**Background**

We rent gait-training equipment to rehabilitation clinics. We need a lower limb rehabilitation exoskeleton: a worn, battery-powered frame that stands up a patient with weak or paralysed legs and walks them across a clinic floor. A therapist always holds on to it from behind, and the patient has a cane, so it need not balance itself. Units pass from patient to patient, often several times a day, and get hard use. We expect to take 100 a year.

**Goals**

- Walk on level floors with steps of up to 450 mm, at 0.3 m/s.
- Help the patient up from a chair and down again, while they push with their arms.
- Let a seated patient slide in from the side, without being lifted over a leg of the frame.
- Keep the knees from giving way when power fails or the therapist hits the stop.
- Run for 1 hour at an average of 250 W, from a 48 V supply.
- Weigh no more than 25 kg with batteries.
- Have pads that come off for washing.

**Constraints**

- Patients weigh up to 100 kg. Hip to knee, and knee to ankle, each measure 380 to 470 mm. Hips are 340 to 420 mm wide.
- At the hips, nothing may stand out more than 90 mm beyond the patient on either side, so that the arms hang and reach a cane.
- Loads: 1,000 N standing on one foot; 600 N when the therapist pulls back to catch a fall; 1,000 N forwards from a shin when its knee buckles; 300 N forwards at each shoulder when the trunk slumps.
- Indoor use, dry, wiped down between patients.
- The maker is a small precision engineering shop. It has no carbon lay-up and no moulding tools.

The designer's answer:

**What the legs ask of each joint**

In a step the hip lifts a leg bent at the knee. With the thigh at 30 degrees that takes roughly 20 N m for a 100 kg patient, before acceleration. A leg held straight out is far worse: 10 kg × 0.18 m + 4.65 kg × 0.60 m + 1.45 kg × 0.88 m is 58 N m for the patient's leg, and the frame's own leg adds about 32. Rising from a chair puts about 110 kg some 0.2 m behind two knees, or 108 N m each, less what the arms take. I aim for 40 N m continuous and 83 N m peak.

A 450 mm step at 0.3 m/s takes 1.5 s. The knee must bend from 16 to 68 degrees in about 0.6 s, which peaks near 165 deg/s.

Sideways, the stance hip carries the torso and the other leg. At the widest setting that is 9.2 kg × 0.26 m + 9.9 kg × 0.52 m, or 74 N m. I take 100 N m, as patients lean.

**Drives that lie along the body**

A motor with a strain-wave gear on the joint's axis is the obvious choice. At the hip it stacks a 14 mm pad, a 48 mm motor and about 40 mm of gear and bearing: 102 mm, against 90 allowed. The knee would add a 24 mm brake.

So the motor lies along the body and turns a 12 × 4 ball screw. Its nut runs on a profile rail and works a crank through two steel rods. The hip then stands out 31 + 35 + 14 = 80 mm. One module of motor, screw, rail and carriage serves all four joints.

A 1.5 N m motor gives 1.5 × 2π × 0.9 / 0.004 = 2.1 kN of thrust. The crank's lever is 36 to 44 mm at the hip from standing to sitting, and 39 to 50 mm at the knee from 20 to 100 degrees. That gives about 83 N m at 39 mm, and 76 at the hip when standing. Toward the ends of travel the lever shrinks to 24 mm and the peak to 50 N m. At 3,000 rpm the nut moves 200 mm/s, or 229 deg/s at the longest knee lever; I rate the joints at 183.

Each 4 × 12 mm knee rod buckles at about 4.6 kN and carries half of 2.1. Each pivot is a hardened 22 mm shaft in two needle bearings, 34 mm between centres. Sideways moment and rods together load one with 100 / 0.034 + 1,050 = 4 kN, against 10.5 kN static.

**Knees that hold without power**

A spring-applied 2 N m brake sits on each knee motor. Without counting friction it holds 3.1 kN at the nut: 97 N m at the 8 degrees of knee bend used in stance, but only 74 on a fully straight knee. A buckling knee that pushes 1,000 N into the shin cuff, 118 mm below the joint, asks for more: with hip and ankle held it is 1,000 N × 0.262 / 0.79 × 0.41 m, or 136 N m, and the ankle spring's 69 N m takes only 36 off. The hips have no brake, which saves mass; the therapist holds the trunk.

**Hips that open for the transfer**

Below each hip drive, a fork on a 10 mm pin lets the leg swing out by up to 91 degrees. For walking it must be locked. A ball lock pin comes out by hand. It crosses a 12 mm threaded setter in the crank, of which half a turn is one degree. Alone, that 6 mm pin would take 100 N m at 21.5 mm, or 4.7 kN, in the middle of a 28 mm fork, and bend at about 1,200 MPa. So the setter's tip leans on a 10 mm dowel and carries stance, and the lock pin holds only the swinging leg.

**Telescopes**

Thigh and shank each slide from 375 to 475 mm and keep 60 mm of overlap at full length. A key screw stops rotation and a clamp holds the setting. The thigh bar is weakest where the rotation lock pin crosses its 18 mm stub: between its two bushes about 46 of the 74 N m are left there, on 240 mm³, or 190 MPa at every step and about double at the hole's edge. Aluminium would fatigue there, so the bars are pre-hardened 42CrMo4, bored hollow. The shank tube's tang is loaded at every step too, and a break would drop the patient, so the tube is of the same steel, at 0.27 kg more a leg than in aluminium. The tang still needs a fatigue test. At the hips, two 22 mm aluminium bars a side slide in a beam, and set 332 to 427 mm between the pads.

**Ankle and foot**

A driven ankle would hang another motor and screw, at least 0.7 kg, at the far end of a leg whose hip is already at its limit. Level floors don't need it. A die spring of 134 N/mm behind the ankle's tongue resists leaning with 23 to 69 N m, and a light spring before it lifts the toes. The patient stands on an 8 mm plate that lies flat on the floor, so body weight bypasses the ankle.

**Torso and power**

Two 25.2 V, 7.5 Ah packs in series flank a milled spine box, and keep the back shallow. The stop button stands on a turret above it. It opens the drive supply and the brake current together, while the computer stays on.

**Shapes for a hundred a year**

Most load-bearing pieces are milled or turned from 7075, and the spine box, beam and handle from 6061. Back plate and cuff shells are laser-cut aluminium curved over a form, so they get single-direction bends. Caps, guards and most covers are printed in PA12, mostly with 2 to 3 mm walls, and need no tooling. Motors, screws, rails, bearings, brakes, cell packs and lock pins are bought.

**Cables**

Each hip drive has its own lead, whose grommet drops into a notch in the spine box. The knee's trunk runs over the pelvis arm and hangs in a free loop beside the knee; that loop is the slack for thigh length. Three plugs on the outer thigh part the leg from it. A retractile cord inside the shank follows its 100 mm of travel to the foot sensors.

**Assembly and service**

Drives are built on the bench: rail, screw, bearings, motor, one side plate, crank, the other side plate. The robot starts with the torso and its soft goods; then comes each leg from the hip down, then wiring, covers and batteries. A hip drive is tested on the bench with its lead on.

**Check against the brief**

- Steps and speed: met on paper, 183 deg/s against 165.
- Chair: the knee is rated at 83 N m peak, against 108, so the arms must carry the rest. To be tested with the heaviest patient.
- Sideways transfer: to be tested. The leg opens by 91 degrees, but the hip drive and 90 mm of link stay beside the patient, who must come in ahead of them and slide back.
- Knees without power: missed on paper. The brakes alone hold 97 N m at 8 degrees of bend and 74 when straight, against 100 in a full buckle, and about 144 with the longest legs; the rest hangs on screw friction and the ankle's stop. Before the ankle leans its spring gives next to nothing, and the longest legs then ask 1,000 N × 0.357 / 0.95 × 0.475 m, or 179 N m. The brakes must grow to 6 N m, which holds three times as much, 222 N m on a straight knee, and the thrust bearings must grow with them. Screw and rods then have to be checked at 9.4 kN, and the larger motor cap for room at the hip when a patient with short thighs sits.
- Run time: met, 378 Wh / 250 W = 1.5 h. Supply: 50.4 V nominal.
- Mass: missed. I estimate 29.0 kg; metal shells in place of laminate are part of that. Batteries cut to the one hour asked would save only about 0.6 kg, so the buyer must say whether 30 kg will do: the 29.0, and up to 1 for knee brakes of three times the present 240 g.
- Washing: met. Thigh, shin and hip pads peel off. The back pad peels too, with the shoulder straps sewn to it. Their webbing is held to the frame by eight M4 screws, so a release buckle at both ends of each strap, rated for 500 N against the 300 N at a shoulder, frees it by hand.
- Patient sizes: met; thigh and shank set 375 to 475 mm for 380 to 470, and the hip pads 332 to 427 for 340 to 420. Width at the hips: met, 80 mm of 90.
- One foot, 1,000 N: met, as the plate bears on the floor. Even all of it on one 1.5 mm pocket floor gives about 140 MPa, and even 6061 yields only at 240.
- Therapist's pull: met; 600 N in the middle of the handle's lower bar gives 45 MPa there, against the same 240. At the handle's top the same pull puts about 4.5 kN in each front M6 screw under the spine box, against a proof load of 11.6 kN in class 8.8.
- Shoulders: met; 300 N gives about 60 MPa of bending at the stay's root, and 20 of shear from twist, or 45 at its 8 × 9 mm neck. Both straps together put about 5.5 kN in each rear screw under the spine box, within its proof load.
- Shin, 1,000 N: not shown. The cuff sits 93 mm inward of the shank tube, and so twists the arm's clamp with 93 N m. Its 4 mm peg alone would take 7.4 kN and shear, so the grip of the two M5 screws has to be worked out, and the peg enlarged if that falls short. Then cuff and arm are to be tested.

Weak spots that stay open: a straight leg held level asks 90 N m of a hip that gives 80 there, and more at the longest setting, so the gait keeps the knee bent, and the control must refuse that pose. Covers only overlap, which suits dry rooms; wiping down isn't shown, as the motor caps have open slots, and what a damp cloth lets in has to be tested.

**Open points, not yet in the model below**

- Hold up release: knee brakes with their thrust bearings, the buyer's answer on mass, the shin arm's clamp, the control's limit on straight legs, and the tests of wiping, chair, sideways transfer, shin cuff and arm, and the shank tang's fatigue.

design.py (build123d, millimetres) builds the pieces and their assembly, and ends with product, the parts list, where each made piece names the folder of its shop programs. Its other words: bodies: what moves as one, the first standing still; joins: how the copies of a body hold; joints: a tree, each at 0 in the pose drawn; stops: copies that meet at the end of a range; loops: pins that close a linkage; couples: gears, screws, belts and cables; followers: pushed along until they touch; springs: their two ends; order: each copy with the way it comes from, and how far; show: about six seconds of the product at work; carries: the load of its use; yearly: how many are made in a year; spec: the ratings, loads, sizes and flows of such a product; drives: what moves each axis; tools: tool points with their payload; balances: it walks, flies, swims or balances; harnesses: wires and cables with their ends, holds and runs, cut to length; tolerances: datums, sizes and fits that matter, by piece. Part 1 of 6:

FILE: design.py
"""Lower limb rehabilitation exoskeleton: driven hips and knees, sprung ankles, a torso pack with two batteries."""

import functools
import math
from collections import defaultdict

from build123d import *

# Pieces of the torso and the right leg are drawn with X forward, Y up and Z to the wearer's right.
# A drive's own pieces have the pivot at the origin, Y along the ball screw toward the motor, and X toward the screw.

HALF_WIDTH, HALF_WIDTH_RANGE = 211, (211, 258.5)  # to the middle of a leg: 360 to 455 between the pelvis arms and the hip pads' flanges
THIGH, SHANK, LENGTH_RANGE = 410, 380, (375, 475)
THIGH_CENTRE = 178  # from the hip to the centre of mass of the patient's thigh
HIP_POSE, HIP_RANGE = (-4, 5), (-20, 135)
KNEE_POSE, KNEE_RANGE = (32, 8), (0, 130)
CANT = 3  # the legs converge by this angle at most, and the soles are canted back by it; the feet then pass 28 apart at the longest legs and narrowest hips
ABDUCTION_RANGE = (-CANT, 91.5)  # from parallel legs
ABDUCTION_SETTINGS = (-CANT, 4)  # between these the lock holds it for walking
ROTATION_RANGE = (-5, 30)
ANKLE_POSE, ANKLE_REST, ANKLE_RANGE = 10, 3, (-10, 10)

TIGHT = 0.02  # by which a reamed or bored seat is smaller than its pin or bearing
RUNNING = 0.02  # by which a ground pin is under size: a plain bush to ISO 3547 takes an f7 pin, and an H7 seat

# ---- Linear drive, alike in all four joints; heights count from the top of its frame
CASE_HALF, PLATE = 16, 2.5
CASE_OUT = CASE_HALF + PLATE
CASE_LENGTH, WALL_IN, WALL_OUT = 184, 29, 35
HEAD_DEPTH, END_BLOCK = 19, 10
SCREW_D, SCREW_LEAD, NUT_D, NUT_LENGTH, NUT_NOSE = 12, 4, 22, 28, 18
THRUST_SEAT = 16  # depth of the seat of two 8 x 22 x 7 bearings
CARRIAGE_HALF, CARRIAGE_FACE, CARRIAGE_BACK = 7, 11.1, 16
RAIL_TOP, RAIL_LENGTH, RAIL_SCREWS = -10.5, 155, (-25.5, -75.5, -125.5, -150.5)  # size 12 profile rail
BLOCK_HOLES = [(y, z) for y in (-10, 10) for z in (-10, 10)]
END_SCREWS, WALL_SCREWS = (-9, 9), (-112, -165)
MOUNT_HEIGHT, MOUNT_FLANGE, MOUNT_WAIST = 30, 4, 13.5
MOUNT_HOLES = [(x, y) for x in (-12, 12) for y in (-12, 12)]
MOTOR_D, MOTOR_LENGTH = 58, 48
MOTOR_HOLES = [(x, y) for x in (-10, 10) for y in (-22, 22)]
BRAKE_D, BRAKE_LENGTH = 52, 24
BRAKE_HOLES = [(21, 0), (-10, 18), (-10, -18)]
COUPLING_D, COUPLING_ENDS, COUPLING_SCREWS, COUPLING_CLAMP, SHIM = 20, (3.5, 27.5), (8, 22.5), (3, 6.7), 0.5
LEAD_OFFSET = -24.5  # where the motor's leads go down
CRANK_HALF, HUB_R, PIN_D, ROD_THICK, ROD_WIDTH, ROD_EYE = 11, 17.5, 10, 4, 12, 8.5
ROD_Z, PIN_END = CRANK_HALF + 0.3 + ROD_THICK / 2, 8
PIVOT_D, PIVOT_SEAT, PIVOT_WIDTH, PIVOT_SHOULDER, PIVOT_BORE, PIVOT_Z = 22, 28, 10, 23, 17, 12  # needle bearing HK2210: 10.5 kN static, for 4 kN in stance
BOSS_R, BOSS_TOP, THRUST_WASHER = 24, 24, 0.95
STOP_PAD = (14, 20, 2)
CAP_R, CAP_WALL, CAP_SKIRT, CAP_TIE = 35, 2, 64, (20, -12)
SLOT_PITCH, SLOT_WIDTH, SLOT_ROWS = 7.3, 2.6, 8


class Knee:
    """The knee drive lies on the thigh and leans forward."""
    name, lean, offset, top = "Knee", 9, 61, 240
    crank, rod, bow, crank_angle = 50, 168, 4, 38  # crank_angle: from the screw's direction, with the leg straight
    cap_height, cap_round = 119, 22
    cap_screws = (-12, -56)


class Hip:
    """The hip drive stands on the pelvis arm and leans back."""
    name, lean, offset, top = "Hip", 18, 72, 165
    crank, rod, bow, crank_angle = 42, 112, 7, 72
    cap_height, cap_round = 97, 13
    cap_screws = (-12,)


def polar(r, angle):
    return r * math.cos(math.radians(angle)), r * math.sin(math.radians(angle))


def turned(x, y, angle, *rest):
    c, s = polar(1, angle)
    return (x * c - y * s, x * s + y * c, *rest)


def on_thigh(x, y, *rest):
    """A place given along the thigh, in the knee drive's coordinates."""
    return turned(x, y, Knee.lean, *rest)


def on_pelvis(u, v, *rest):
    """A place in the hip drive's coordinates, in those of the pelvis arm; and the other way round."""
    return turned(-u, v, Hip.lean, *rest)


# ---- Thigh
ABDUCTION_DROP, LOCK_RISE, HINGE_D, HINGE_HALF = 90, 21.5, 10, 20
LOCK_D, LOCK_TIP, LOCK_BALL, LOCK_CATCH = 6, 6, 2, 0.5
SETTER_D, SETTER_PITCH, SETTER_HEAD, SETTER_TIP = 12, 0.75, 9, 12.5  # half a turn is one degree of abduction
BUTTRESS_D = 10  # the dowel on which the setter's tip carries the stance moment: 100 N m, 4.7 kN, 360 MPa
BUTTRESS_Z = -SETTER_TIP - BUTTRESS_D / 2
BLOCK_HALF_X, BLOCK_HALF_Z, BLOCK_TOP, BLOCK_BOTTOM, FORK_FLOOR = 21, 15.5, 29.5, -62, -11.4
LINK_HALF, FORK_HALF = 12, 14
STUB_D, STUB_FILLET, STUB_TOP, STUB_STOP, STUB_LOCK = 18, 1, -20, -35, -45
STOP_PIN_D, STOP_PIN_HALF, GUIDE_SCREW = 6, 15, (-46, -2)
THIGH_BAR_D, THIGH_BAR_LENGTH, THIGH_BAR_BORE, THIGH_BAR_HOLLOW = 22, 164, 17.5, 150
TUBE_BACK, TUBE_FRONT, TUBE_TOP, TUBE_FLOOR, THIGH_KEY = -17, 21, 218, 56, 175
THIGH_CLAMP, CLAMP_EAR, CLAMP_NUT, SAW_AT, SAW_D = (-24, 202), -31, 5.2, (-53, 232), 125
KEY_WIDTH, KEY_DEPTH, SLIT = 4.1, 2.5, 1.6  # keyway for the dog point of ISO 4028 M6
LEG_KEY_DEPTH = 1.3  # in the thin steel walls of the thigh and shank bars
TICK_PITCH, TICK_WIDTH, TICK_DEPTH = 10, 0.8, 0.3
COVER_X, COVER_HALF, COVER_BOTTOM, COVER_TOP, COVER_HEIGHT = 37, 18, 69, 207, 24
COVER_SCREWS, COVER_TAB = [(56, y) for y in (84, 120, 140)], 3.5
KNEE_WINDOW, KNEE_HOLLOW = (38, 186), (10.5, 44)
GUIDE_AT, GUIDE_LEAN = (66, 200, 31), 18
TRUNK_D, CLIP_REACH, CLIP_RISE, THIGH_CLIP = 9.5, 12, 7, (43, 84)
THIGH_TIE, SOLE_INLET = (27.5, 98), (-20.5, -24)
SUPPORT_GAP, SUPPORT_THICK, THIGH_STRAP, THIGH_PAD = 15, 4.76, 3, 6
SUPPORT_SCREWS, THIGH_STRAP_SCREWS = [(-15.5, -54), (15.5, -54)], [(x, y) for x in (-16, 16) for y in (-28, -54)]
COIN_D, COIN_THICK = 22, 1  # hook-and-loop coins, from which the pads come off for washing
TAPE = 1  # each half of a closed hook-and-loop tape, which holds 8 N a square centimetre in shear
GUARD_R = 62

Knee.screws = [on_thigh(6, 30), on_thigh(16.5, 62), on_thigh(16.5, 140), (22, 215)]
Knee.dowels = [on_thigh(-1, 41), (Knee.offset - 21, Knee.top - 10)]
Knee.sensor_angle = 78
Hip.screws = [(-10, 29), (Hip.offset - 30, Hip.top - 12)]
Hip.dowels = [(24, 59), (Hip.offset - 21, Hip.top - 10)]
Hip.sensor_angle = 38
HIP_BOLTS = [(0, 64), (27, 76), (113.5, 74), (113.5, 116)]
SHIELD_R, SHIELD_IN, SHIELD_GAP, HIP_EDGE, EDGE_TILT, GUARD_THICK = 55, 35, 1, 30, 5, 3  # the hip's finger shield, and the side plates' lower edge

# ---- Shank and foot
SHANK_INSET, SHANK_TUBE_D, SHANK_BAR_D = -5, 25, 20
SHANK_TOP, SHANK_BOTTOM, SHANK_BORE_END, SHANK_SLIT = -63, -262, -76, 45
SHANK_BAR_BORE, LEAD_HOLE, LEAD_IN = 15.875, 8, -85
CORD_TOP, CORD_ANCHOR, CORD_SEAT, FOOT_COIL_D, FOOT_CORD_D = -100, 7, 15, 12, 3  # the foot's retractile cord hangs inside the shank
TANG_TOP, TANG_HALF, TANG_THICK, TANG_ROOT_R, TANG_SCREWS = -25, 10, 16, 3, (-33, -50)  # the tang carries the knee's torque and the stance moment
TANG_FLOOR = SHANK_INSET + TANG_THICK / 2  # of its pocket in the knee crank
COLLAR_D, COLLAR_UP, COLLAR_DOWN, COLLAR_SCREW, COLLAR_KEY, COLLAR_PEG = 36, 20, 17, -26, -8.5, 10
COLLAR_Y = SHANK_BOTTOM + COLLAR_DOWN
SHANK_BAR_TOP, SOCKET_HALF, SOCKET_FLOOR, SOCKET_PIN, SOCKET_TOP = 273, 14, 24, 34, 62
ARM_TOP, ARM_ROOT, ARM_TIP, ARM_GAP, ARM_SCREWS, ARM_PEG = -104, 42, 24, 5.4, (-9, -33), 4
CUFF_Z, CUFF_FRONT, CUFF_Y, CUFF_HEIGHT, CUFF_FLAT, CUFF_R = -98, 66, -118, 140, 30, 48
CUFF_WRAP, CUFF_WING, CALF_SIDE, CALF_R = 50, 12, 24, 62  # the shell is an open trough that seats a calf of 140 across; only the straps go round it
SHELL, LINER = 2.66, 7
LEVER_HALF, TONGUE_BACK, TONGUE_FRONT, TONGUE_TIP, TONGUE_R = 12, -7.5, 3.5, -64, 20


class Stance:
    """The spring behind the tongue, which the shank leans on: a die spring of 134 N/mm."""
    y, d, wire, at_rest, free, room = -52, 31, 7.3, 47.7, 51, 17
    pressed = round(TONGUE_BACK + TONGUE_R - turned(TONGUE_BACK + TONGUE_R, y, ANKLE_REST - ANKLE_POSE)[0], 2)
    fitted = at_rest - pressed


class ToeLift:
    """The spring before the tongue, which holds the foot up in the swing: 16 N/mm, 5 N m at rest and 10 at the stop."""
    y, d, wire, coils, at_rest, free = -36, 18, 2.5, 6.5, 34, 42.5
    fitted = round(at_rest - (y + d / 2) * math.tan(math.radians(ANKLE_POSE - ANKLE_REST)), 1)


PLUNGER_D, PLUNGER_HEAD, PLUNGER_TRAVEL, SPRING_FLANGE = 10, 4, 13, 15
SEAT_THREAD, SEAT_LENGTH, SEAT_WEB, SEAT_GUIDE, PLUG_THREAD, FINE_PITCH = 16, 23, 4, 34, 20, 1
HOUSING_IN, HOUSING_FLOOR, HOUSING_COVER = 13.2, 6, 5
HOUSING_BACK, HOUSING_FRONT, HOUSING_END, HOUSING_BOTTOM, HOUSING_STEP, HOUSING_TOP = -74, 44, 7, -89, -18, 19
HOUSING_SCREWS = [(-50, 12), (-68, -73), (22, -22), (38, -68), (-36, -74)]
WEDGE_X, WEDGE_LENGTH, WEDGE_HALF, WEDGE_HOLE = 6, 74, 18, 18
HOUSING_BOLTS = [(WEDGE_X + x, z) for x in (-28, 0, 28) for z in (-11, 7)]
EYE_X, REST_BUTTON, FOOT_BOARD_AT = 38, 5, (-38, -14)
FOOT_Z, FOOT_PLATE, SOLE_SPACER, TREAD, ANKLE_BLOCK = -83, 8, 1, 2.5, 4
BINDING_X, BINDING_HALF, BINDING_THICK, BINDING_SCREWS = 82, 52, 3, [(x, z) for x in (-28, 28) for z in (-14, 14)]
EAR, EAR_RIVET, EAR_MIDDLE, LADDER, LADDER_WIDTH, RATCHET_BASE = 30, 16, -4, 2, 22, 4.5
HEEL_X, HEEL_SCREWS = -40, (-14, 14)
SOLE_LEAD = (-12, -24)

# ---- Torso; the origin lies midway between the hips
BAR_X, BAR_YS, BAR_D, BAR_IN_ARM, BAR_FREE, BEAM_BORE = -175, (47, 105), 22, 26, 127, 115
ARM_IN, ARM_OUT = -31, 5
BEAM_HALF, BEAM_BOTTOM, BEAM_TOP, BEAM_THICK, BEAM_KEY, BEAM_CLAMP, BEAM_SLIT = 165, 30, 122, 30, 115, 148, 34
BOX_FRONT, BOX_BACK, BOX_TOP, BOX_HALF, BOX_WALL, BOX_FLOOR = -140, -190, 502, 88, 4, 2
BOX_BOLTS = [(x, z) for x in (-168, -182) for z in (-40, 40)]
BOX_LEDGE, BOARD_X, BOARD_THICK = -147, -149, 1.6
DRIVE_BOARD, POWER_BOARD, COMPUTER_BOARD, KEY_BOARD, FOOT_BOARD = (70, 88), (144, 76), (144, 72), (184, 40), (24, 34)
DRIVE_PLACES = {"Hip": 277, "Knee": 185}
DRIVE_Z, POWER_Y, COMPUTER_Y, BOARD_MARGIN = 37, 366, 448, 4
RIM_Z, PANEL_SCREWS, POST_YS, REAR_SCREWS, PANEL_TOP = 81, (138, 272), (305, 485), (335, 455), 285
BACK_SCREWS = [(y, z) for y in (128, 139, 272, 335, 485) for z in (-RIM_Z, RIM_Z)]  # beside the strap clamps
BACK_PLATE, BACK_RIM_R, BACK_FOAM, CLOTH, BACK_FLAT, WING_R, WING_ANGLE = 1.9, 0.3, 16, 1.5, 92, 40, 50
PAD_X = BOX_FRONT + BACK_PLATE + BACK_FOAM + CLOTH
GLAND_BORE, FLOOR_TIE = 9.5, -183
ARM_TIE, GAP_TIE, CASE_TIE, HIP_INLET = (BAR_X, BAR_YS[1] + 18, ARM_IN + 7), (BAR_X + 18, 52, -3), (84, 44), (BOX_BACK + 4.2, 177)  # the hip drive's own lead
TIE_MOUNTS = {"hip": (-163, 228), "knee": (-180, 228), "left": (-180, 252), "right": (-180, 436)}  # on the side walls
GLAND_AT, DOCK_HOLE, DOCK_TOP, DOCK_SCREWS, LATCH_SCREWS = (-170, 160), (-168, 200), 410, (250, 320, 364), (425, 470)
BATTERY_X, BATTERY_BOTTOM, BATTERY_TOP, BATTERY_IN, BATTERY_SEAM, BATTERY_OUT, BATTERY_THICK = -168, 230, 540, 92, 101, 178, 50
PLUG_Z, LATCH_X, LATCH_WIDTH, LATCH_HOOK, RAIL_LEAD = 118, -172, 30, 2.4, 12
BATTERY_SCREWS = [(BATTERY_X + x, y) for x in (-19, 19) for y in (BATTERY_BOTTOM + 7, BATTERY_TOP - 7)]
HOOD_TOP, HOOD_SCREWS, STOP_Z, POWER_Z = 560, (-65, 65), 0, 48
STOP_Y = HOOD_TOP + 28  # on a turret, so that a palm finds it above the controller and the back pad
RESISTOR_AT, RESISTOR_HOLES, RESISTOR_TAG, RESISTOR_HEIGHT = (-170, 395), [(-19.85, -10.7), (19.85, 10.7)], 35, 15  # on the left wall
SHIELD_SCREWS, LIP_SCREWS = [(440, -46), (440, 46)], [(280, -28), (280, 28)]
POST_LENGTH, HANDLE_THICK = 53, 12
CONTROLLER_AT, CONTROLLER_TILT = (-214, 556, 8), 45
CONTROLLER_SEAM, CONTROLLER_TOP, KEY_BOARD_Z = 8, 26, 10
CONTROLLER_SCREWS = [(x, y) for x in (-86, 76) for y in (-16, 16)]
DISPLAY_X, KEYS_X, KEY_PITCH, STEP_KEY_X = -22, 54, 14, 87
WRAP_FRONT, WRAP_Y, WRAP_HEIGHT, WRAP_FLAT, WRAP_R, WRAP_THICK, WRAP_STRAPS = 172, 188, 256, 80, 109, 4, (262, 122)  # front and radius are those under the straps
SHOULDER_Y, SHOULDER_THICK, QUILT = 490, 5, 5
SHOULDER_BENDS = [(40, 50, 100), (30, 110, 45), (50, 150, 35)]
WING_CLAMP, CLAMP_YS, LIFTER_Y, LIFTER_Z = 18, (338, *WRAP_STRAPS), 580, 62
STRAP_CLAMP, CLAMP_SCREWS = (16, 26, 4.76), (-6, 6)  # every webbing ends under two screws and a plate
STAY_Z, STAY_THICK, STAY_HEAD, STAY_FOOT, STAY_SCREWS = 80.5, 9, 8, 12, (-168, -180)


# ---- Modelling aids

def outline(corners):
    """A face on the XY plane from corners (x, y), or (x, y, radius) where they are rounded."""
    points, ends = [Vector(c[0], c[1]) for c in corners], []
    for k, (p, c) in enumerate(zip(points, corners)):
        if len(c) < 3 or not c[2]:
            ends.append((p,))
            continue
        a, b = (points[k - 1] - p).normalized(), (points[(k + 1) % len(points)] - p).normalized()
        half = math.acos(a.dot(b)) / 2
        run = c[2] / math.tan(half)
        ends.append((p + a * run, p + (a + b).normalized() * (c[2] / math.sin(half) - c[2]), p + b * run))
    edges = []
    for here, after, p, q in zip(ends, ends[1:] + ends[:1], points, points[1:] + points[:1]):
        if len(here) == 3:
            edges.append(Edge.make_three_point_arc(*here))
        assert (after[0] - here[-1]).dot((q - p).normalized()) > -1e-6, f"radii overlap between {p} and {q}"
        if (after[0] - here[-1]).length > 1e-6:
            edges.append(Edge.make_line(here[-1], after[0]))
    face = Face(Wire(edges))
    return face if face.normal_at().Z > 0 else -face


def oblong(x0, y0, x1, y1, r=0):
    return [(x0, y0, r), (x1, y0, r), (x1, y1, r), (x0, y1, r)]


def both_sides(half):
    """Corners for x > 0, followed by their mirror images."""
    return half + [(-c[0], *c[1:]) for c in reversed(half) if c[0]]


SIDE = Plane.XY  # sketch in x, y; thickness along z
FRONT = Plane((0, 0, 0), (0, 0, -1), (1, 0, 0))  # sketch in -z, y; thickness along x
PLAN = Plane((0, 0, 0), (1, 0, 0), (0, 1, 0))  # sketch in x, -z; thickness along y
X, Y, Z = Vector(1, 0, 0), Vector(0, 1, 0), Vector(0, 0, 1)


def pad(corners, low, high, plane=SIDE, mode=Mode.ADD):
    """Extrudes an outline between two levels over a plane."""
    face = outline(corners) if isinstance(corners, list) else corners
    extrude(plane.offset(min(low, high)) * face, abs(high - low), dir=plane.z_dir, mode=mode)


def pocket(corners, low, high, plane=SIDE):
    pad(corners, low, high, plane, Mode.SUBTRACT)


def spun(profile, places=((0, 0, 0),), way=Z, mode=Mode.ADD):
    """Revolves a profile of (radius, height) at each place, with its height along way."""
    solid = Solid.revolve(Plane.XZ * outline(profile), 360, Axis.Z)
    add([Plane(tuple(p), z_dir=way) * solid for p in places], mode=mode)


def bosses(places, way, d, length, mode=Mode.ADD):
    spun(oblong(0, 0, d / 2, length), places, way, mode)


def holes(places, way, d, depth, lead=0):
    """Plain holes that go in along way, with a lead-in chamfer if one is given."""
    mouth = [(d / 2 + lead, 0), (d / 2, lead)] if lead else [(d / 2, 0)]
    spun([(0, 0), *mouth, (d / 2, depth), (0, depth)], places, way, Mode.SUBTRACT)


PITCH = {2.5: 0.45, 3: 0.5, 4: 0.7, 5: 0.8, 6: 1, 8: 1.25}
CLEAR = {2.5: 2.9, 3: 3.4, 4: 4.5, 5: 5.5, 6: 6.6, 8: 9}


def tapped(places, way, d, depth):
    """Blind threads, with three pitches of drilled hole under them."""
    core, floor = (d - PITCH[d]) / 2, depth + 3 * PITCH[d]
    spun([(0, 0), (d / 2, 0), (d / 2, depth), (core, depth), (core, floor), (0, floor)], places, way, Mode.SUBTRACT)


def countersunk(places, way, d, depth):
    """Clearance holes for ISO 10642 screws."""
    head, r = 1.12 * d, CLEAR[d] / 2
    spun([(0, -1), (head + 1, -1), (r, head - r), (r, depth), (0, depth)], places, way, Mode.SUBTRACT)


def at_z(points, z):
    return [(p[0], p[1], z) for p in points]


def left(part):
    """The left-hand twin of a right-hand piece."""
    with BuildPart() as twin:
        add(part)
        mirror(about=Plane.XY, mode=Mode.REPLACE)
    return twin.part


def k_factor(radius, thickness):
    return 0.38 if radius <= thickness else 0.43 if radius <= 3 * thickness else 0.5


def bend_zones(bends, thickness):
    """Where each bend (straight run before it, inner radius, angle) starts and ends in the flat."""
    zones, x = [], 0
    for run, radius, angle in bends:
        zones.append((x + run, x := x + run + math.radians(abs(angle)) * (radius + k_factor(radius, thickness) * thickness)))
    return zones


def bend_turn(radius, angle, thickness, share=1):
    centre = thickness + radius if angle > 0 else -radius
    return Pos(0, 0, centre) * Rot(0, -angle * share, 0) * Pos(0, 0, -centre)


def after_bends(bends, thickness):
    """The frame in which a sheet goes on after these bends."""
    frame = Location()
    for run, radius, angle in bends:
        frame = frame * Pos(run, 0, 0) * bend_turn(radius, angle, thickness)
    return frame


class Blank:
    """A flat outline with its thickness and its bends, which cross it square to x; twin: the same bends again toward -x."""

    def __init__(self, corners, thickness, bends=(), twin=False, openings=(), round_holes=()):
        cuts = [outline(o) for o in openings] + [Pos(x, y) * Face(Wire.make_circle(d / 2)) for x, y, d in round_holes]
        self.face = outline(corners).cut(*cuts).face() if cuts else outline(corners)
        self.thickness, self.bends, self.twin = thickness, bends, twin

    def strip(self, face, x0, x1):
        stretch = face & outline(oblong(x0, -2000, x1, 2000)) if x1 > x0 else None
        return [Solid.extrude(f, (0, 0, self.thickness)) for f in stretch.faces()] if stretch else []

    def section(self, face, x):
        ys = [v.Y for v in (face & Edge.make_line((x, -2000), (x, 2000))).vertices()]
        return Wire.make_polygon([(0, min(ys), 0), (0, max(ys), 0), (0, max(ys), self.thickness), (0, min(ys), self.thickness)])

    def wing(self, face):
        """The solids from the first bend onward."""
        zones, solids = bend_zones(self.bends, self.thickness), []
        for k, ((start, end), (run, radius, angle)) in enumerate(zip(zones, self.bends)):
            frame, count = after_bends(self.bends[:k], self.thickness) * Pos(run, 0, 0), max(6, int((end - start) / 10))
            cuts = [self.section(face, start + (end - start) * i / count) for i in range(count + 1)]
            if all((c.center() - cuts[0].center()).length + abs(c.length - cuts[0].length) < 1e-4 for c in cuts):
                axis = Axis((0, 0, self.thickness + radius), -Y) if angle > 0 else Axis((0, 0, -radius), Y)
                solids.append(frame * Solid.revolve(Face(cuts[0]), abs(angle), axis))
            else:
                solids.append(frame * Solid.make_loft([bend_turn(radius, angle, self.thickness, i / count) * c for i, c in enumerate(cuts)]))
            onward = after_bends(self.bends[:k + 1], self.thickness) * Pos(-end, 0, 0)
            solids += [onward * s for s in self.strip(face, end, zones[k + 1][0] if k + 1 < len(zones) else 2000)]
        return solids

    def flat_part(self):
        first = self.bends[0][0] if self.bends else 2000
        return self.strip(self.face, -first if self.twin else -2000, first)[0]

    def formed(self):
        solids = [self.flat_part(), *self.wing(self.face)]
        if self.twin:
            solids += [Rot(0, 0, 180) * s for s in self.wing(Rot(0, 0, 180) * self.face)]
        return solids[0].fuse(*solids[1:], glue=True, tol=1e-4) if len(solids) > 1 else solids[0]


def from_blank(blank):
    """The piece that a blank gives. A flat one lies evenly about its XY plane, so that it serves both legs."""
    shape = blank.formed()
    with BuildPart() as p:
        add(shape if blank.bends else Pos(0, 0, -blank.thickness / 2) * shape)
    return p.part


def from_profile(profile):
    with BuildPart() as p:
        spun(profile)
    return p.part


# ---- Drives

def drive_head(drive):
    """The corners of a frame round the thrust bearings, down the rail wall and back."""
    e, top = drive.offset, drive.top
    return [(e + WALL_OUT, top, 2), (e + WALL_OUT, top - CASE_LENGTH, 3), (e + WALL_IN, top - CASE_LENGTH),
            (e + WALL_IN, top - 7, 3.3), (e + CARRIAGE_BACK - 1, top - 7, 3.3), (e + CARRIAGE_BACK - 1, top - HEAD_DEPTH)]


def wall_screws(drive, heights):
    return [(drive.offset + (WALL_IN + WALL_OUT) / 2, drive.top + w) for w in heights]


def drill_frame(drive):
    e, top = drive.offset, drive.top
    holes([(e, top, 0)], -Y, 22, THRUST_SEAT, 0.4)  # bearings 708A, H7
    holes([(e, top, 0)], -Y, 18, HEAD_DEPTH + 1)
    tapped([(e + x, top, z) for x, z in MOUNT_HOLES], -Y, 3, 8)
    countersunk([(e + WALL_OUT, top + w, 0) for w in RAIL_SCREWS], -X, 4, WALL_OUT - WALL_IN)
    countersunk([(e + WALL_OUT, top - CASE_LENGTH + END_BLOCK - 3.5, z) for z in END_SCREWS], -X, 3, WALL_OUT - WALL_IN)
    for s in (1, -1):
        tapped(at_z(drive.screws + wall_screws(drive, WALL_SCREWS + drive.cap_screws), s * CASE_HALF), -s * Z, 3, 7)
    holes(at_z(drive.dowels, CASE_HALF), -Z, 5 - TIGHT, 2 * CASE_HALF)


def stop_flank(angle, offset, along):
    """A place on a stop shoulder, which runs from the pivot at an angle and is offset to the left of that line."""
    return turned(along, offset, angle)


# Stop shoulders: direction, offset of the face, and where the pad lies along it
Knee.stops = [(66, 2.1, 38), (Knee.lean + 180 - KNEE_RANGE[1] + 90, -18.1, 25)]
Hip.stops = [(90 - Hip.crank_angle - HIP_RANGE[0], 13.1, 23.5), (Hip.lean + 270 - HIP_RANGE[1], -14.1, 36)]


TUBE_FLANK = [(15, 204, 7), (15, 152, 7), (TUBE_FRONT, 145, 5), (TUBE_FRONT, 135, 5), (15, 128, 7), (15, 74, 7), (TUBE_FRONT, 67, 5), (TUBE_FRONT, 56, 10)]


@functools.cache
def make_knee_frame():
    (a1, o1, _), (a2, o2, _) = Knee.stops
    top = Knee.top
    with BuildPart() as p:
        pad([on_thigh(TUBE_BACK, TUBE_TOP), on_thigh(TUBE_FRONT + 12, TUBE_TOP, 10), (24, 228, 5), (27, top, 2), *drive_head(Knee),
             (28, top - HEAD_DEPTH, 3.3), (28, 206, 4), *(on_thigh(*c) for c in TUBE_FLANK),
             (*stop_flank(a1, o1, 48), 2), (*stop_flank(a1, o1, 22), 2), (*stop_flank(a2, o2, 14), 2), (*stop_flank(a2, o2, 33), 1),
             on_thigh(-14, 56, 10), on_thigh(TUBE_BACK, 70, 10)], -CASE_HALF, CASE_HALF)
        pad([on_thigh(*c) for c in [(-10, TUBE_TOP), (CLAMP_EAR, TUBE_TOP, 4), (CLAMP_EAR, 186, 4), (TUBE_BACK, 186, 3.3), (TUBE_BACK, 182), (-10, 182)]], -10, 10)  # clamp ears
        up, back = Vector(*on_thigh(0, 1)), Vector(*on_thigh(-1, 0))
        holes([on_thigh(0, TUBE_TOP, 0)], -up, THIGH_BAR_D, TUBE_TOP - TUBE_FLOOR, 0.5)
        holes([on_thigh(*SAW_AT, -SLIT / 2)], Z, SAW_D, SLIT)  # sawn slit
        holes([on_thigh(*THIGH_CLAMP, 10)], -Z, CLEAR[6], 20)
        for s in (1, -1):  # head and nut lie sunk, clear of the thigh's cradle, and the nut can't turn
            pocket([on_thigh(*c) for c in oblong(CLAMP_EAR - 8, THIGH_CLAMP[1] - 5.2, TUBE_BACK - 0.5, THIGH_CLAMP[1] + 5.2, 3.3)], s * 10, s * (10 - CLAMP_NUT))
        holes([on_thigh(TUBE_BACK, THIGH_KEY, 0)], -back, 6, 9)
        holes([on_thigh(*KNEE_HOLLOW, CASE_HALF)], -Z, 14, 2 * CASE_HALF)  # it saves weight
        holes([(Knee.offset + LEAD_OFFSET, top, 0)], -Y, 8.5, HEAD_DEPTH + 4)
        drill_frame(Knee)
    return p.part


HIP_LUGS = [(Hip.offset + WALL_OUT, 128, 4), (120, 124, 5), (120, 66, 5), (Hip.offset + WALL_OUT, 62, 4)]
HIP_SHOULDER = [(*stop_flank(*Hip.stops[1][:2], 56), 4), (-37, 51, 12), (-8, 72, 30), (37, 92, 15)]


def on_edge(a, b, share, z):
    """A frame on the straight edge from a to b: X along it, and Z to its left."""
    way = Vector(b[0] - a[0], b[1] - a[1])
    return Plane(Vector(*a[:2], z) + way * share, way, Z.cross(way))


def hip_clip(side):
    """Where the trunk's clip is screwed on. The frame serves both hips, and so has a hole at each side."""
    return on_edge(*HIP_SHOULDER[2:], 0.36, side * 11.5)


def shield_tail(flexion, grow=0):
    """The part of the hip's finger shield that trails the crank arm, as it lies in the case. At full flexion its end lies along the side plates' lower edge."""
    with BuildSketch(mode=Mode.PRIVATE) as ring:
        Circle(SHIELD_R + grow)
        Circle(SHIELD_IN - grow, mode=Mode.SUBTRACT)
        arm, end = Rot(0, 0, 90 - Hip.crank_angle - flexion), Rot(0, 0, EDGE_TILT + HIP_RANGE[1] - flexion)
        add(arm * outline(oblong(-60, -60, 60, 0)), mode=Mode.SUBTRACT)
        add(end * outline(oblong(0, grow - HIP_EDGE - SHIELD_GAP, 60, 60)), mode=Mode.SUBTRACT)
        fillet([v for v in ring.vertices() if (arm.inverse() * Pos(*v)).position.Y > 1], 2.4 + grow)
    return ring.face()


@functools.cache
def make_hip_frame():
    """The finger shield's tail runs in its curved slot."""
    (a1, o1, _), (a2, o2, _) = Hip.stops
    head = drive_head(Hip)
    with BuildPart() as p:
        pad([(37, Hip.top, 2), *head, (42, Hip.top - HEAD_DEPTH, 3.3), (42, 80, 20), (33, 50), stop_flank(a1, o1, 42),
             (*stop_flank(a1, o1, 14), 2), (*stop_flank(a2, o2, 13), 2), *HIP_SHOULDER], -CASE_HALF, CASE_HALF)
        pocket(shield_tail(HIP_RANGE[0], SHIELD_GAP), -CASE_HALF, CASE_HALF)
        for u, v in HIP_BOLTS[2:]:
            pad([(104, v + 14), (107, v + 14), (107, v + 7, 3.3), (120, v + 7, 6), (120, v - 7, 6), (107, v - 7, 3.3), (107, v - 11), (104, v - 11)], -CASE_HALF, CASE_HALF)
        for s in (1, -1):
            tapped(at_z(HIP_BOLTS, s * CASE_HALF), -s * Z, 6, 13)
            tapped([hip_clip(s).origin], -hip_clip(s).z_dir, 4, 7)
        drill_frame(Hip)
    return p.part


Knee.plate = [on_thigh(TUBE_BACK, 180, 3), on_thigh(12, 180, 4), on_thigh(12, TUBE_TOP, 2), on_thigh(TUBE_FRONT + 12, TUBE_TOP, 10), (24, 228, 5), (27, Knee.top, 2),
              (96, Knee.top, 2), (96, 56, 3), (-3, -37, BOSS_R), on_thigh(-30, -4, BOSS_R), on_thigh(-14, 36, 20), on_thigh(-14, 56, 10), on_thigh(TUBE_BACK, 70, 10)]
Hip.plate = [(37, Hip.top, 2), (107, Hip.top, 2), *HIP_LUGS, (107, Hip.top - CASE_LENGTH - 2, 3), turned(-24.5, -HIP_EDGE, EDGE_TILT, BOSS_R), (-26, 20, 20), *HIP_SHOULDER]
Knee.panel = [(58, 168, 4), (88, 168, 4), (88, 66, 4), (58, 52, 4)]
KNEE_RELIEF = [(20, 72, 10), (85, 72, 10), (85, 214, 10), (32, 214, 10), (10, 150, 10)]  # it saves weight
HIP_RIBS = [(oblong(43.5, 92, 49.5, 143, 3), 4), (oblong(89, -5, 95, 143, 3), 1.5)]  # outline and height: one beside the rod's way, one 1 clear of the guide block
Hip.panel = [(40, 92, 4), (99, 112, 4), (99, -11, 4), (40, -17, 4), (32, 20, 20)]


def side_plate(drive, side, wired, panel):
    """The plate on the +Z or -Z side of a frame, with the seat of a pivot bearing."""
    way = side * Z
    with BuildPart() as p:
        pad(drive.plate, side * CASE_HALF, side * CASE_OUT)
        bosses([way * PIVOT_Z], way, 2 * HUB_R + 1, CASE_HALF - PIVOT_Z)
        bosses([way * CASE_OUT], way, 2 * BOSS_R - 1, BOSS_TOP - CASE_OUT)
        holes([way * PIVOT_Z], way, PIVOT_SEAT - TIGHT, PIVOT_WIDTH + 0.1, 0.4)  # bearing HK2210, N6
        holes([way * PIVOT_Z], way, 27, BOSS_TOP - PIVOT_Z)
        countersunk(at_z(drive.screws, side * CASE_OUT), -way, 3, PLATE)
        holes(at_z(wall_screws(drive, WALL_SCREWS + drive.cap_screws), side * CASE_OUT), -way, CLEAR[3], PLATE)
        holes(at_z(drive.dowels, side * CASE_HALF), way, 5.03, PLATE, 0.3)
        if panel:
            pocket(drive.panel, side * (CASE_OUT - 0.5), side * CASE_OUT)
        if drive is Knee and not panel:
            pocket(KNEE_RELIEF, side * CASE_HALF, side * (CASE_HALF + 1))
        if panel and drive is Hip:
            bosses([(68, 18, side * CASE_HALF)], way, 36, PLATE)  # badge
        if wired:
            holes(at_z(sensor_screws(drive), side * BOSS_TOP), -way, 2.5, BOSS_TOP - CASE_HALF)
        if wired and drive is Knee:
            holes([on_thigh(*KNEE_WINDOW, CASE_OUT)], -Z, 20, PLATE)
            holes([on_thigh(x, y, CASE_OUT) for x, y in COVER_SCREWS], -Z, 2.5, PLATE)
            clip = [on_thigh(THIGH_CLIP[0] - CLIP_REACH, THIGH_CLIP[1], PIVOT_Z)]
            bosses(clip, Z, 9, CASE_HALF - PIVOT_Z)
            holes(clip, Z, 4, CASE_OUT - PIVOT_Z)
        if wired and drive is Hip:
            holes(at_z(HIP_BOLTS, CASE_OUT), -Z, CLEAR[6], PLATE)
            for rib, height in HIP_RIBS:
                pad(rib, CASE_HALF - height, CASE_HALF)
    return p.part


SENSOR_SCREW, COVER_TAIL = 20.5, 66


def sensor_screws(drive):
    return [turned(0, s * SENSOR_SCREW, drive.sensor_angle) for s in (1, -1)]


@functools.cache
def make_right_knee_outer_plate():
    return side_plate(Knee, 1, wired=True, panel=True)


@functools.cache
def make_right_knee_inner_plate():
    return side_plate(Knee, -1, wired=False, panel=False)


@functools.cache
def make_right_hip_inner_plate():
    return side_plate(Hip, 1, wired=True, panel=False)


@functools.cache
def make_right_hip_outer_plate():
    return side_plate(Hip, -1, wired=False, panel=True)


GUARD_SCREW = 21


def make_end_block():
    """Closes the case and carries the screw's floating bearing."""
    with BuildPart() as p:
        pad([(-9.5, -10, 9), (12, -10, 3.3), (12, -15.9), (WALL_IN, -15.9), (WALL_IN, 15.9), (12, 15.9), (12, 10, 3.3), (-9.5, 10, 9)], -END_BLOCK, 0)
        holes([(0, 0, 0)], -Z, 13 - TIGHT / 2, 5.5, 0.4)  # bearing 686, M7
        holes([(0, 0, 0)], -Z, 10.5, 7)
        holes([(GUARD_SCREW, 0, 0)], -Z, 4, END_BLOCK)
        tapped([(WALL_IN, y, -3.5) for y in END_SCREWS], -X, 3, 8)
    return p.part


def make_nut_carriage():
    """Takes the ball nut's M18 x 1 nose, rides on the guide block, and has a trunnion for each rod."""
    with BuildPart() as p:
        pad(oblong(-CRANK_HALF, -CARRIAGE_HALF, CARRIAGE_BACK, CARRIAGE_HALF), -CRANK_HALF, CRANK_HALF)
        pad(oblong(CARRIAGE_FACE, -14, CARRIAGE_BACK, 14), -13.5, 13.5)
        for s in (1, -1):
            bosses([(0, 0, 0)], s * Z, PIN_D - 0.04, ROD_Z + ROD_THICK / 2)
        holes([(0, -CARRIAGE_HALF, 0)], Y, NUT_NOSE, 2 * CARRIAGE_HALF)
        holes([(CARRIAGE_BACK, y, z) for y, z in BLOCK_HOLES], -X, CLEAR[3], CARRIAGE_BACK - CARRIAGE_FACE)
    return p.part


def rod(drive):
    """A link from the crank pin (origin) to the trunnion, bowed to pass the pivot."""
    with BuildPart() as p:
        with BuildSketch() as shape:
            SlotArc(Edge.make_three_point_arc((0, 0), (drive.bow, drive.rod / 2), (0, drive.rod)), ROD_WIDTH)
            with Locations((0, 0), (0, drive.rod)):
                Circle(ROD_EYE)
            fillet([v for v in shape.vertices() if 1 < v.Y < drive.rod - 1], 7)
        extrude(amount=ROD_THICK / 2, both=True)
        holes([(0, 0, ROD_THICK / 2)], -Z, PIN_END, ROD_THICK, 0.3)
        holes([(0, drive.rod, ROD_THICK / 2)], -Z, PIN_D + 2, ROD_THICK, 0.3)
    return p.part


def make_knee_rod():
    return rod(Knee)


def make_hip_rod():
    return rod(Hip)


PIN_SHOULDER, PIN_HALF = ROD_Z - ROD_THICK / 2, ROD_Z + ROD_THICK / 2
CRANK_PIN = [(0, PIN_HALF), (PIN_END / 2 - 0.3, PIN_HALF), (PIN_END / 2 + 0.02, PIN_HALF - 0.4), (PIN_END / 2 + 0.02, PIN_SHOULDER), ((PIN_D - RUNNING) / 2, PIN_SHOULDER)]


def make_crank_pin():
    """Turns in the crank's bush. Both rods are pressed on up to its shoulders, so that they make one fork, which can't leave the trunnions."""
    return from_profile(CRANK_PIN + [(r, -z) for r, z in reversed(CRANK_PIN)])


PIVOT_END = PIVOT_Z + PIVOT_WIDTH
PIVOT_SHAFT = [(PIVOT_BORE / 2, PIVOT_END), (PIVOT_D / 2 - 0.3, PIVOT_END), (PIVOT_D / 2, PIVOT_END - 0.8), (PIVOT_D / 2, CRANK_HALF), (PIVOT_SHOULDER / 2 + 0.03, CRANK_HALF - 1.2)]


def make_pivot_shaft():
    """Pressed flush into the crank, 0.06 tight. The needles run on its hardened journals."""
    return from_profile(PIVOT_SHAFT + [(r, -z) for r, z in reversed(PIVOT_SHAFT)])


MAGNET_HOLDER = [(0, -6), (PIVOT_BORE / 2 - 0.5, -6), (PIVOT_BORE / 2 - 0.03, -5.5), (PIVOT_BORE / 2 - 0.03, -0.4), (PIVOT_BORE / 2 - 0.4, 0), (3.05, 0), (3.05, -2.5), (0, -2.5)]


def make_magnet_holder():
    """Keeps the encoder's magnet clear of the shaft's steel."""
    return from_profile(MAGNET_HOLDER)


PIVOT_CAP = [(0, -1.5), (13.1, -1.5), (13.45, -1.1), (13.45, 0), (15, 0), (15, 0.4), (14, 1.2), (0, 1.2)]


def make_pivot_cap():
    return from_profile(PIVOT_CAP)


MOTOR_MOUNT = [(9.5, -1.5), (10.6, -1.5), (10.98, -1.1), (10.98, 0), (20, 0), (20, MOUNT_FLANGE), (MOUNT_WAIST, MOUNT_FLANGE), (MOUNT_WAIST, MOUNT_HEIGHT - MOUNT_FLANGE),
               (30, MOUNT_HEIGHT - MOUNT_FLANGE), (30, MOUNT_HEIGHT), (11.4, MOUNT_HEIGHT), (11, MOUNT_HEIGHT - 0.4), (11, 2.5), (9.5, 2.5)]


def make_motor_mount():
    """Its spigot preloads the thrust bearings through a shim, which is picked to suit."""
    with BuildPart() as p:
        spun(MOTOR_MOUNT)
        holes(at_z(MOUNT_HOLES, 0), Z, CLEAR[3], MOUNT_FLANGE)
        holes(at_z(MOUNT_HOLES, MOUNT_HEIGHT), -Z, 6.2, MOUNT_FLANGE)  # way in for the screws and their driver
        holes(at_z(MOTOR_HOLES, MOUNT_HEIGHT), -Z, CLEAR[4], MOUNT_FLANGE)
        pocket(oblong(-40, -4.25, LEAD_OFFSET + 4.25, 4.25, 4.25), MOUNT_HEIGHT - MOUNT_FLANGE, MOUNT_HEIGHT)  # notch for the motor's leads
        holes([(MOUNT_WAIST, COUPLING_CLAMP[1], z) for z in COUPLING_SCREWS], -X, 5, MOUNT_WAIST - 4)  # way in for the clamp screws and their key
    return p.part


CRANK_WINDOW = [(*polar(24, 18), 4), (*polar(51, 22), 4), (*polar(55, -18), 50), (*polar(51, -60), 4), (*polar(25, -42), 4)]


@functools.cache
def make_right_knee_crank():
    """A sector that closes the knee at every angle, with a bore for the crank pin's bush and a pocket for the shank's tang."""
    rim, edge = GUARD_R - 3.5, Knee.stops[0][0] - Knee.lean
    pin = polar(Knee.crank, 90 - Knee.crank_angle - Knee.lean)
    with BuildPart() as p:
        with BuildSketch():
            Circle(rim)
            add(outline([(0, 0), polar(90, edge), (90, 0), (60, -90), (-16, -90), (-16, 0)]), mode=Mode.INTERSECT)
        extrude(amount=CRANK_HALF, both=True)
        bosses([(0, 0, -CRANK_HALF)], Z, 2 * HUB_R, 2 * CRANK_HALF)
        fillet([e for e in p.edges().filter_by(Axis.Z) if abs(math.hypot(e.center().X, e.center().Y) - HUB_R) < 0.01], 3.3)
        pocket(CRANK_WINDOW, -CRANK_HALF, CRANK_HALF)
        pocket([(-TANG_HALF, -70), (TANG_HALF, -70), (TANG_HALF, TANG_TOP + 4, 3.3), (-TANG_HALF, TANG_TOP + 4, 3.3)], -CRANK_HALF, TANG_FLOOR)
        holes([(0, 0, CRANK_HALF)], -Z, PIVOT_SHOULDER, 2 * CRANK_HALF, 0.4)
        holes([(*pin, CRANK_HALF)], -Z, PIN_D + 2, 2 * CRANK_HALF, 0.3)
        countersunk([(0, y, CRANK_HALF) for y in TANG_SCREWS], -Z, 5, CRANK_HALF - TANG_FLOOR)
    return p.part


def lock_place(abduction):
    """The y and z at which the lock pin crosses the hip crank."""
    z, y = turned(0, LOCK_RISE, abduction)
    return y - ABDUCTION_DROP, z


@functools.cache
def make_right_hip_crank():
    """Crank arm and top of the thigh. The fork's floor meets its outer face in abduction."""
    def about_hinge(z, y, *rest):
        a, b = turned(-z, y, CANT)
        return (a, b - ABDUCTION_DROP, *rest)

    with BuildPart() as p:
        tongue = both_sides([(LINK_HALF, -SHIELD_R - 2, 7), (FORK_HALF, -SHIELD_R - 6, 3), (FORK_HALF, -ABDUCTION_DROP - 17)])
        pad([(0, 11), (-Hip.crank - 11, 11, 11), (-Hip.crank - 11, -11, 11), (-LINK_HALF, -11, 22), *tongue[::-1], (LINK_HALF, 0)], -CRANK_HALF, CRANK_HALF)
        bosses([(0, 0, -CRANK_HALF)], Z, 2 * HUB_R, 2 * CRANK_HALF)
        fillet([e for e in p.edges().filter_by(Axis.Z) if abs(math.hypot(e.center().X, e.center().Y) - HUB_R) < 0.01 and abs(e.center().Y) > 1], 3.3)
        pocket([about_hinge(-20, -CRANK_HALF), about_hinge(CRANK_HALF * math.tan(math.radians(45 + CANT / 2)), -CRANK_HALF, CRANK_HALF), (-CRANK_HALF, 5 - ABDUCTION_DROP),
                about_hinge(20, 5), about_hinge(20, -30), about_hinge(-20, -30)], -FORK_HALF, FORK_HALF, FRONT)
        holes([(0, 0, CRANK_HALF)], -Z, PIVOT_SHOULDER, 2 * CRANK_HALF, 0.4)
        holes([(-Hip.crank, 0, CRANK_HALF)], -Z, PIN_D + 2, 2 * CRANK_HALF, 0.3)
        holes([(FORK_HALF, -ABDUCTION_DROP, 0)], -X, HINGE_D + 2, 2 * FORK_HALF, 0.3)
        holes([(FORK_HALF, *lock_place(sum(ABDUCTION_SETTINGS) / 2))], -X, LOCK_D + 3, 2 * FORK_HALF)  # the lock pin passes at the walking settings, and at no other
        holes([(0, lock_place(-CANT)[0], CRANK_HALF)], -Z, SETTER_D, 2 * CRANK_HALF)
    return p.part


def driver_slot(d, z, width):
    """A screwdriver's slot along X, across the lower end of a turned piece."""
    pocket(oblong(-d, -width / 2, d, width / 2), z, z + width)


SETTER = [(0, -SETTER_HEAD), (SETTER_D / 2, -SETTER_HEAD), (SETTER_D / 2, SETTER_HEAD), (5.25, SETTER_HEAD + 0.75), (5.25, SETTER_TIP - 0.3), (4.95, SETTER_TIP), (0, SETTER_TIP)]


def make_abduction_setter():
    """A stop screw in the hip crank, on whose hard tip the stance leg leans. The lock pin in its cross hole keeps it from turning, and holds only the swinging leg."""
    with BuildPart() as p:
        spun(SETTER)
        holes([(SETTER_D / 2, 0, 0)], -X, LOCK_D + 0.2, SETTER_D)
        driver_slot(SETTER_D, -SETTER_HEAD, 2)
    return p.part


def hinge_pin(d, length, head):
    """A ground pin that runs in a bush. Its first stretch, which goes in last, is the press fit."""
    tight, free = d / 2 + 0.01, (d - RUNNING) / 2
    return [(0, 0), (tight, 0), (tight, head), (free, head), (free, length - 1), (d / 2 - 0.5, length), (0, length)]


ABDUCTION_PIN = hinge_pin(HINGE_D, 2 * HINGE_HALF, 5.5)


def make_abduction_pin():
    return from_profile(ABDUCTION_PIN)


def make_knee_filler():
    """Closes the crank's window, which would shear a finger as it passes the side plates."""
    with BuildPart() as p:
        pad(Face(outline(CRANK_WINDOW).outer_wire().offset_2d(-0.15)), 0.3 - CRANK_HALF, CRANK_HALF - 0.3)
    return p.part


def make_hip_filler():
    """A finger shield round the crank arm. It fills the case's mouth from the thigh link to the guard at every angle of the hip."""
    with BuildPart() as p:
        with BuildSketch():
            Circle(SHIELD_R)
            add(outline([(-60, 0), (-Hip.crank, 0), (-Hip.crank, -11), (-LINK_HALF, -11, 22), (-LINK_HALF, -60), (-60, -60)]), mode=Mode.INTERSECT)
            add(Rot(0, 0, Hip.lean) * Rot(0, 180, 0) * shield_tail(0))
            add(outline([(0, 11.35), (-Hip.crank - 11.1, 11.35, 11), (-Hip.crank - 11.1, -11, 11), (0, -11)]), mode=Mode.SUBTRACT)
        extrude(amount=CRANK_HALF - 0.3, both=True)
    return p.part


def make_hip_guard():
    """Lies under the end block, and its nose follows the finger shield down to the side plates' edge."""
    with BuildPart() as p:
        pad([(WALL_IN, 0), (-18.8, 0), (-21.6, -6.5), (-19, -6.5), (-12, -GUARD_THICK), (WALL_IN, -GUARD_THICK)], 0.3 - CASE_HALF, CASE_HALF - 0.3, Plane.XZ)
        countersunk([(GUARD_SCREW, 0, -GUARD_THICK)], Z, 4, GUARD_THICK)
    return p.part

@functools.cache
def motor_cap(drive):
    """A slotted dome that tapers into a skirt over the case. Its axis is Z, and +X is the robot's front."""
    high, side, w = drive.cap_height, CASE_OUT + 0.2, CAP_WALL
    hem_low, hem_high = (6, -CAP_SKIRT), (-37, -22)
    with BuildPart() as p:
        spun([(0, -56), (20, -56), (CAP_R, -8, 60), (CAP_R - 0.4, high - 45, 200), (CAP_R - 2, high, drive.cap_round), (0, high)])
        pad([(-37, 0), (20, 0), (33, 12), (39.5, 2, 3), (39.5, -8, 10), (37.2, -16, 10), (37.2, -CAP_SKIRT), (*hem_low, 8), (*hem_high, 8)], -side - w, side + w, Plane.XZ)
        pocket([hem_low, hem_high, (hem_high[0], -CAP_SKIRT)], -CAP_R, CAP_R, Plane.XZ)  # the taper ends at the skirt's hem, with its full wall
        with BuildPart(mode=Mode.SUBTRACT):
            spun([(0, -56), (20 - w, -56), (CAP_R - w, -8, 58), (CAP_R - 0.4 - w, high - 45, 198), (CAP_R - 2 - w, high - w, drive.cap_round - w), (0, high - w)])
            holes([(CAP_TIE[0], -CAP_R, high + CAP_TIE[1])], Y, 8.5, 2 * CAP_R)
        pocket(oblong(-50, -side, WALL_OUT + 0.2, side), -80, 0.2)
        sector = outline([(0, 0), polar(50, -27), polar(50, 27)])
        slots = [Pos(0, 0, 6 + k * SLOT_PITCH) * Rot(0, 0, a) * sector for k in range(SLOT_ROWS) for a in (52, 128, -52, -128) if k or abs(a) > 90]
        short = outline([(0, 0), polar(50, -17), polar(50, 17)])
        slots += [Pos(0, 0, -14 - k * SLOT_PITCH) * Rot(0, 0, a) * short for k in range(4) for a in (90, -90)]
        if drive is Knee:
            slots += [Pos(0, 0, 71 + k * SLOT_PITCH) * Rot(0, 0, a) * short for k in range(2) for a in (90, -90)]
        extrude(slots, SLOT_WIDTH, dir=Z, mode=Mode.SUBTRACT)
        holes([(0, 0, high)], -Z, 3, w)  # vent in the crown
        if drive is Hip:
            pocket(oblong(-4, -4, 4, 14, 3.9), -CAP_R - 5, 5 - CAP_R, Plane.YZ)  # the halves close round the motor's leads
        for s in (1, -1):
            holes([(32 if drive is Knee else -32, s * side, z) for z in drive.cap_screws], s * Y, CLEAR[3], w)
    return p.part


def cap_half(drive, side):
    """The outer (+1) or inner (-1) half of a cap, with its axis along Y. One screw from the inner side ties their crowns."""
    tie = (CAP_TIE[0], drive.cap_height + CAP_TIE[1], 0)
    with BuildPart() as p:
        add(Rot(-90, 0, 0) * motor_cap(drive))
        pocket(oblong(-60, -100, 60, 150), 0, -side * 50)
        holes([tie], side * Z, 2.3 if side > 0 else 3.2, 10)
        if side < 0:
            holes(at_z([tie], -2.5), -Z, 6, CAP_R)
    return p.part


@functools.cache
def make_right_knee_outer_cap():
    return cap_half(Knee, 1)


@functools.cache
def make_right_knee_inner_cap():
    return cap_half(Knee, -1)


@functools.cache
def make_right_hip_outer_cap():
    return cap_half(Hip, 1)


@functools.cache
def make_right_hip_inner_cap():
    return cap_half(Hip, -1)


def make_knee_guard():
    """Keeps fingers from the crank and rods; its cheeks lie flush with the side plates."""
    bottom, inner = Knee.top - CASE_LENGTH, CASE_HALF + 0.3
    with BuildPart() as p:
        with BuildSketch():
            Circle(GUARD_R)
            add(outline([(0, 0), polar(GUARD_R, -10), (68, 26, 8), (96, 52), (96, bottom), (60, bottom)]))
            add(outline([(-2, -20), (-6, -64, 12), (100, -70), (100, bottom), (60, bottom)]), mode=Mode.INTERSECT)
        extrude(amount=CASE_OUT, both=True)
        with BuildSketch():
            Circle(GUARD_R - 2)
            add(outline([(0, 0), polar(GUARD_R - 2, -10), (68, 42), (68, 60), (0, 60)]))
            add(outline([(0, 0), polar(90, -66), polar(90, -120)]))
        extrude(amount=inner, both=True, mode=Mode.SUBTRACT)
        room = Face(outline(Knee.plate).outer_wire().offset_2d(0.3))
        for s in (1, -1):
            pocket(room, s * (CASE_HALF - 0.2), s * CASE_OUT)
        holes([(Knee.offset + GUARD_SCREW, bottom, 0)], -Y, CLEAR[4], 4)
        holes([(Knee.offset + GUARD_SCREW, bottom - 4, 0)], -Y, 8.5, 30)
    return p.part


def pivot_cover(height, tail):
    """Covers the joint sensor, and its lead along +X."""
    spun([(0, 0), (BOSS_R, 0), (BOSS_R, height, 2), (0, height)])
    pad(oblong(BOSS_R - 4, -5, tail, 5), 0, 4.7)
    holes([(0, 0, 0)], Z, 31, 3.2)
    pocket(oblong(-3.7, -BOSS_R, 3.7, BOSS_R), 0, 1.5)
    pocket(oblong(0, -3, tail, 3), 0, 3.4)


def make_knee_pivot_cover():
    with BuildPart() as p:
        pivot_cover(5, COVER_TAIL)
        for s in (1, -1):
            pad(oblong(BOSS_R, s * 3, COVER_TAIL, s * 5), CASE_OUT + 0.2 - BOSS_TOP, 0)
        countersunk([(0, s * SENSOR_SCREW, 5) for s in (1, -1)], -Z, 2.5, 5)
    return p.part


HIP_PAD_D, HIP_PAD_Z, HIP_PAD_THICK = 80, -ARM_IN - BOSS_TOP, 14


def hip_pad_blank():
    r = HIP_PAD_D / 2
    return Blank(oblong(-r, -r, r, r, r), HIP_PAD_THICK)


def make_hip_pad():
    return from_blank(hip_pad_blank())


def stop_pad_blank():
    x, y, thickness = STOP_PAD
    return Blank(oblong(-x / 2, -y / 2, x / 2, y / 2, 1), thickness)


def make_stop_pad():
    return from_blank(stop_pad_blank())


def make_hip_pivot_cover():
    """Its flange carries the round hip pad."""
    with BuildPart() as p:
        pivot_cover(HIP_PAD_Z, 26)
        bosses([(0, 0, HIP_PAD_Z - 2.5)], Z, HIP_PAD_D - 6, 2.5)
        holes([(0, s * SENSOR_SCREW, HIP_PAD_Z) for s in (1, -1)], -Z, 5.6, HIP_PAD_Z - 5)
        spun([(0, 0), (2.8, 0), (1.45, 1.35), (1.45, 5), (0, 5)], [(0, s * SENSOR_SCREW, 5) for s in (1, -1)], -Z, Mode.SUBTRACT)
    return p.part
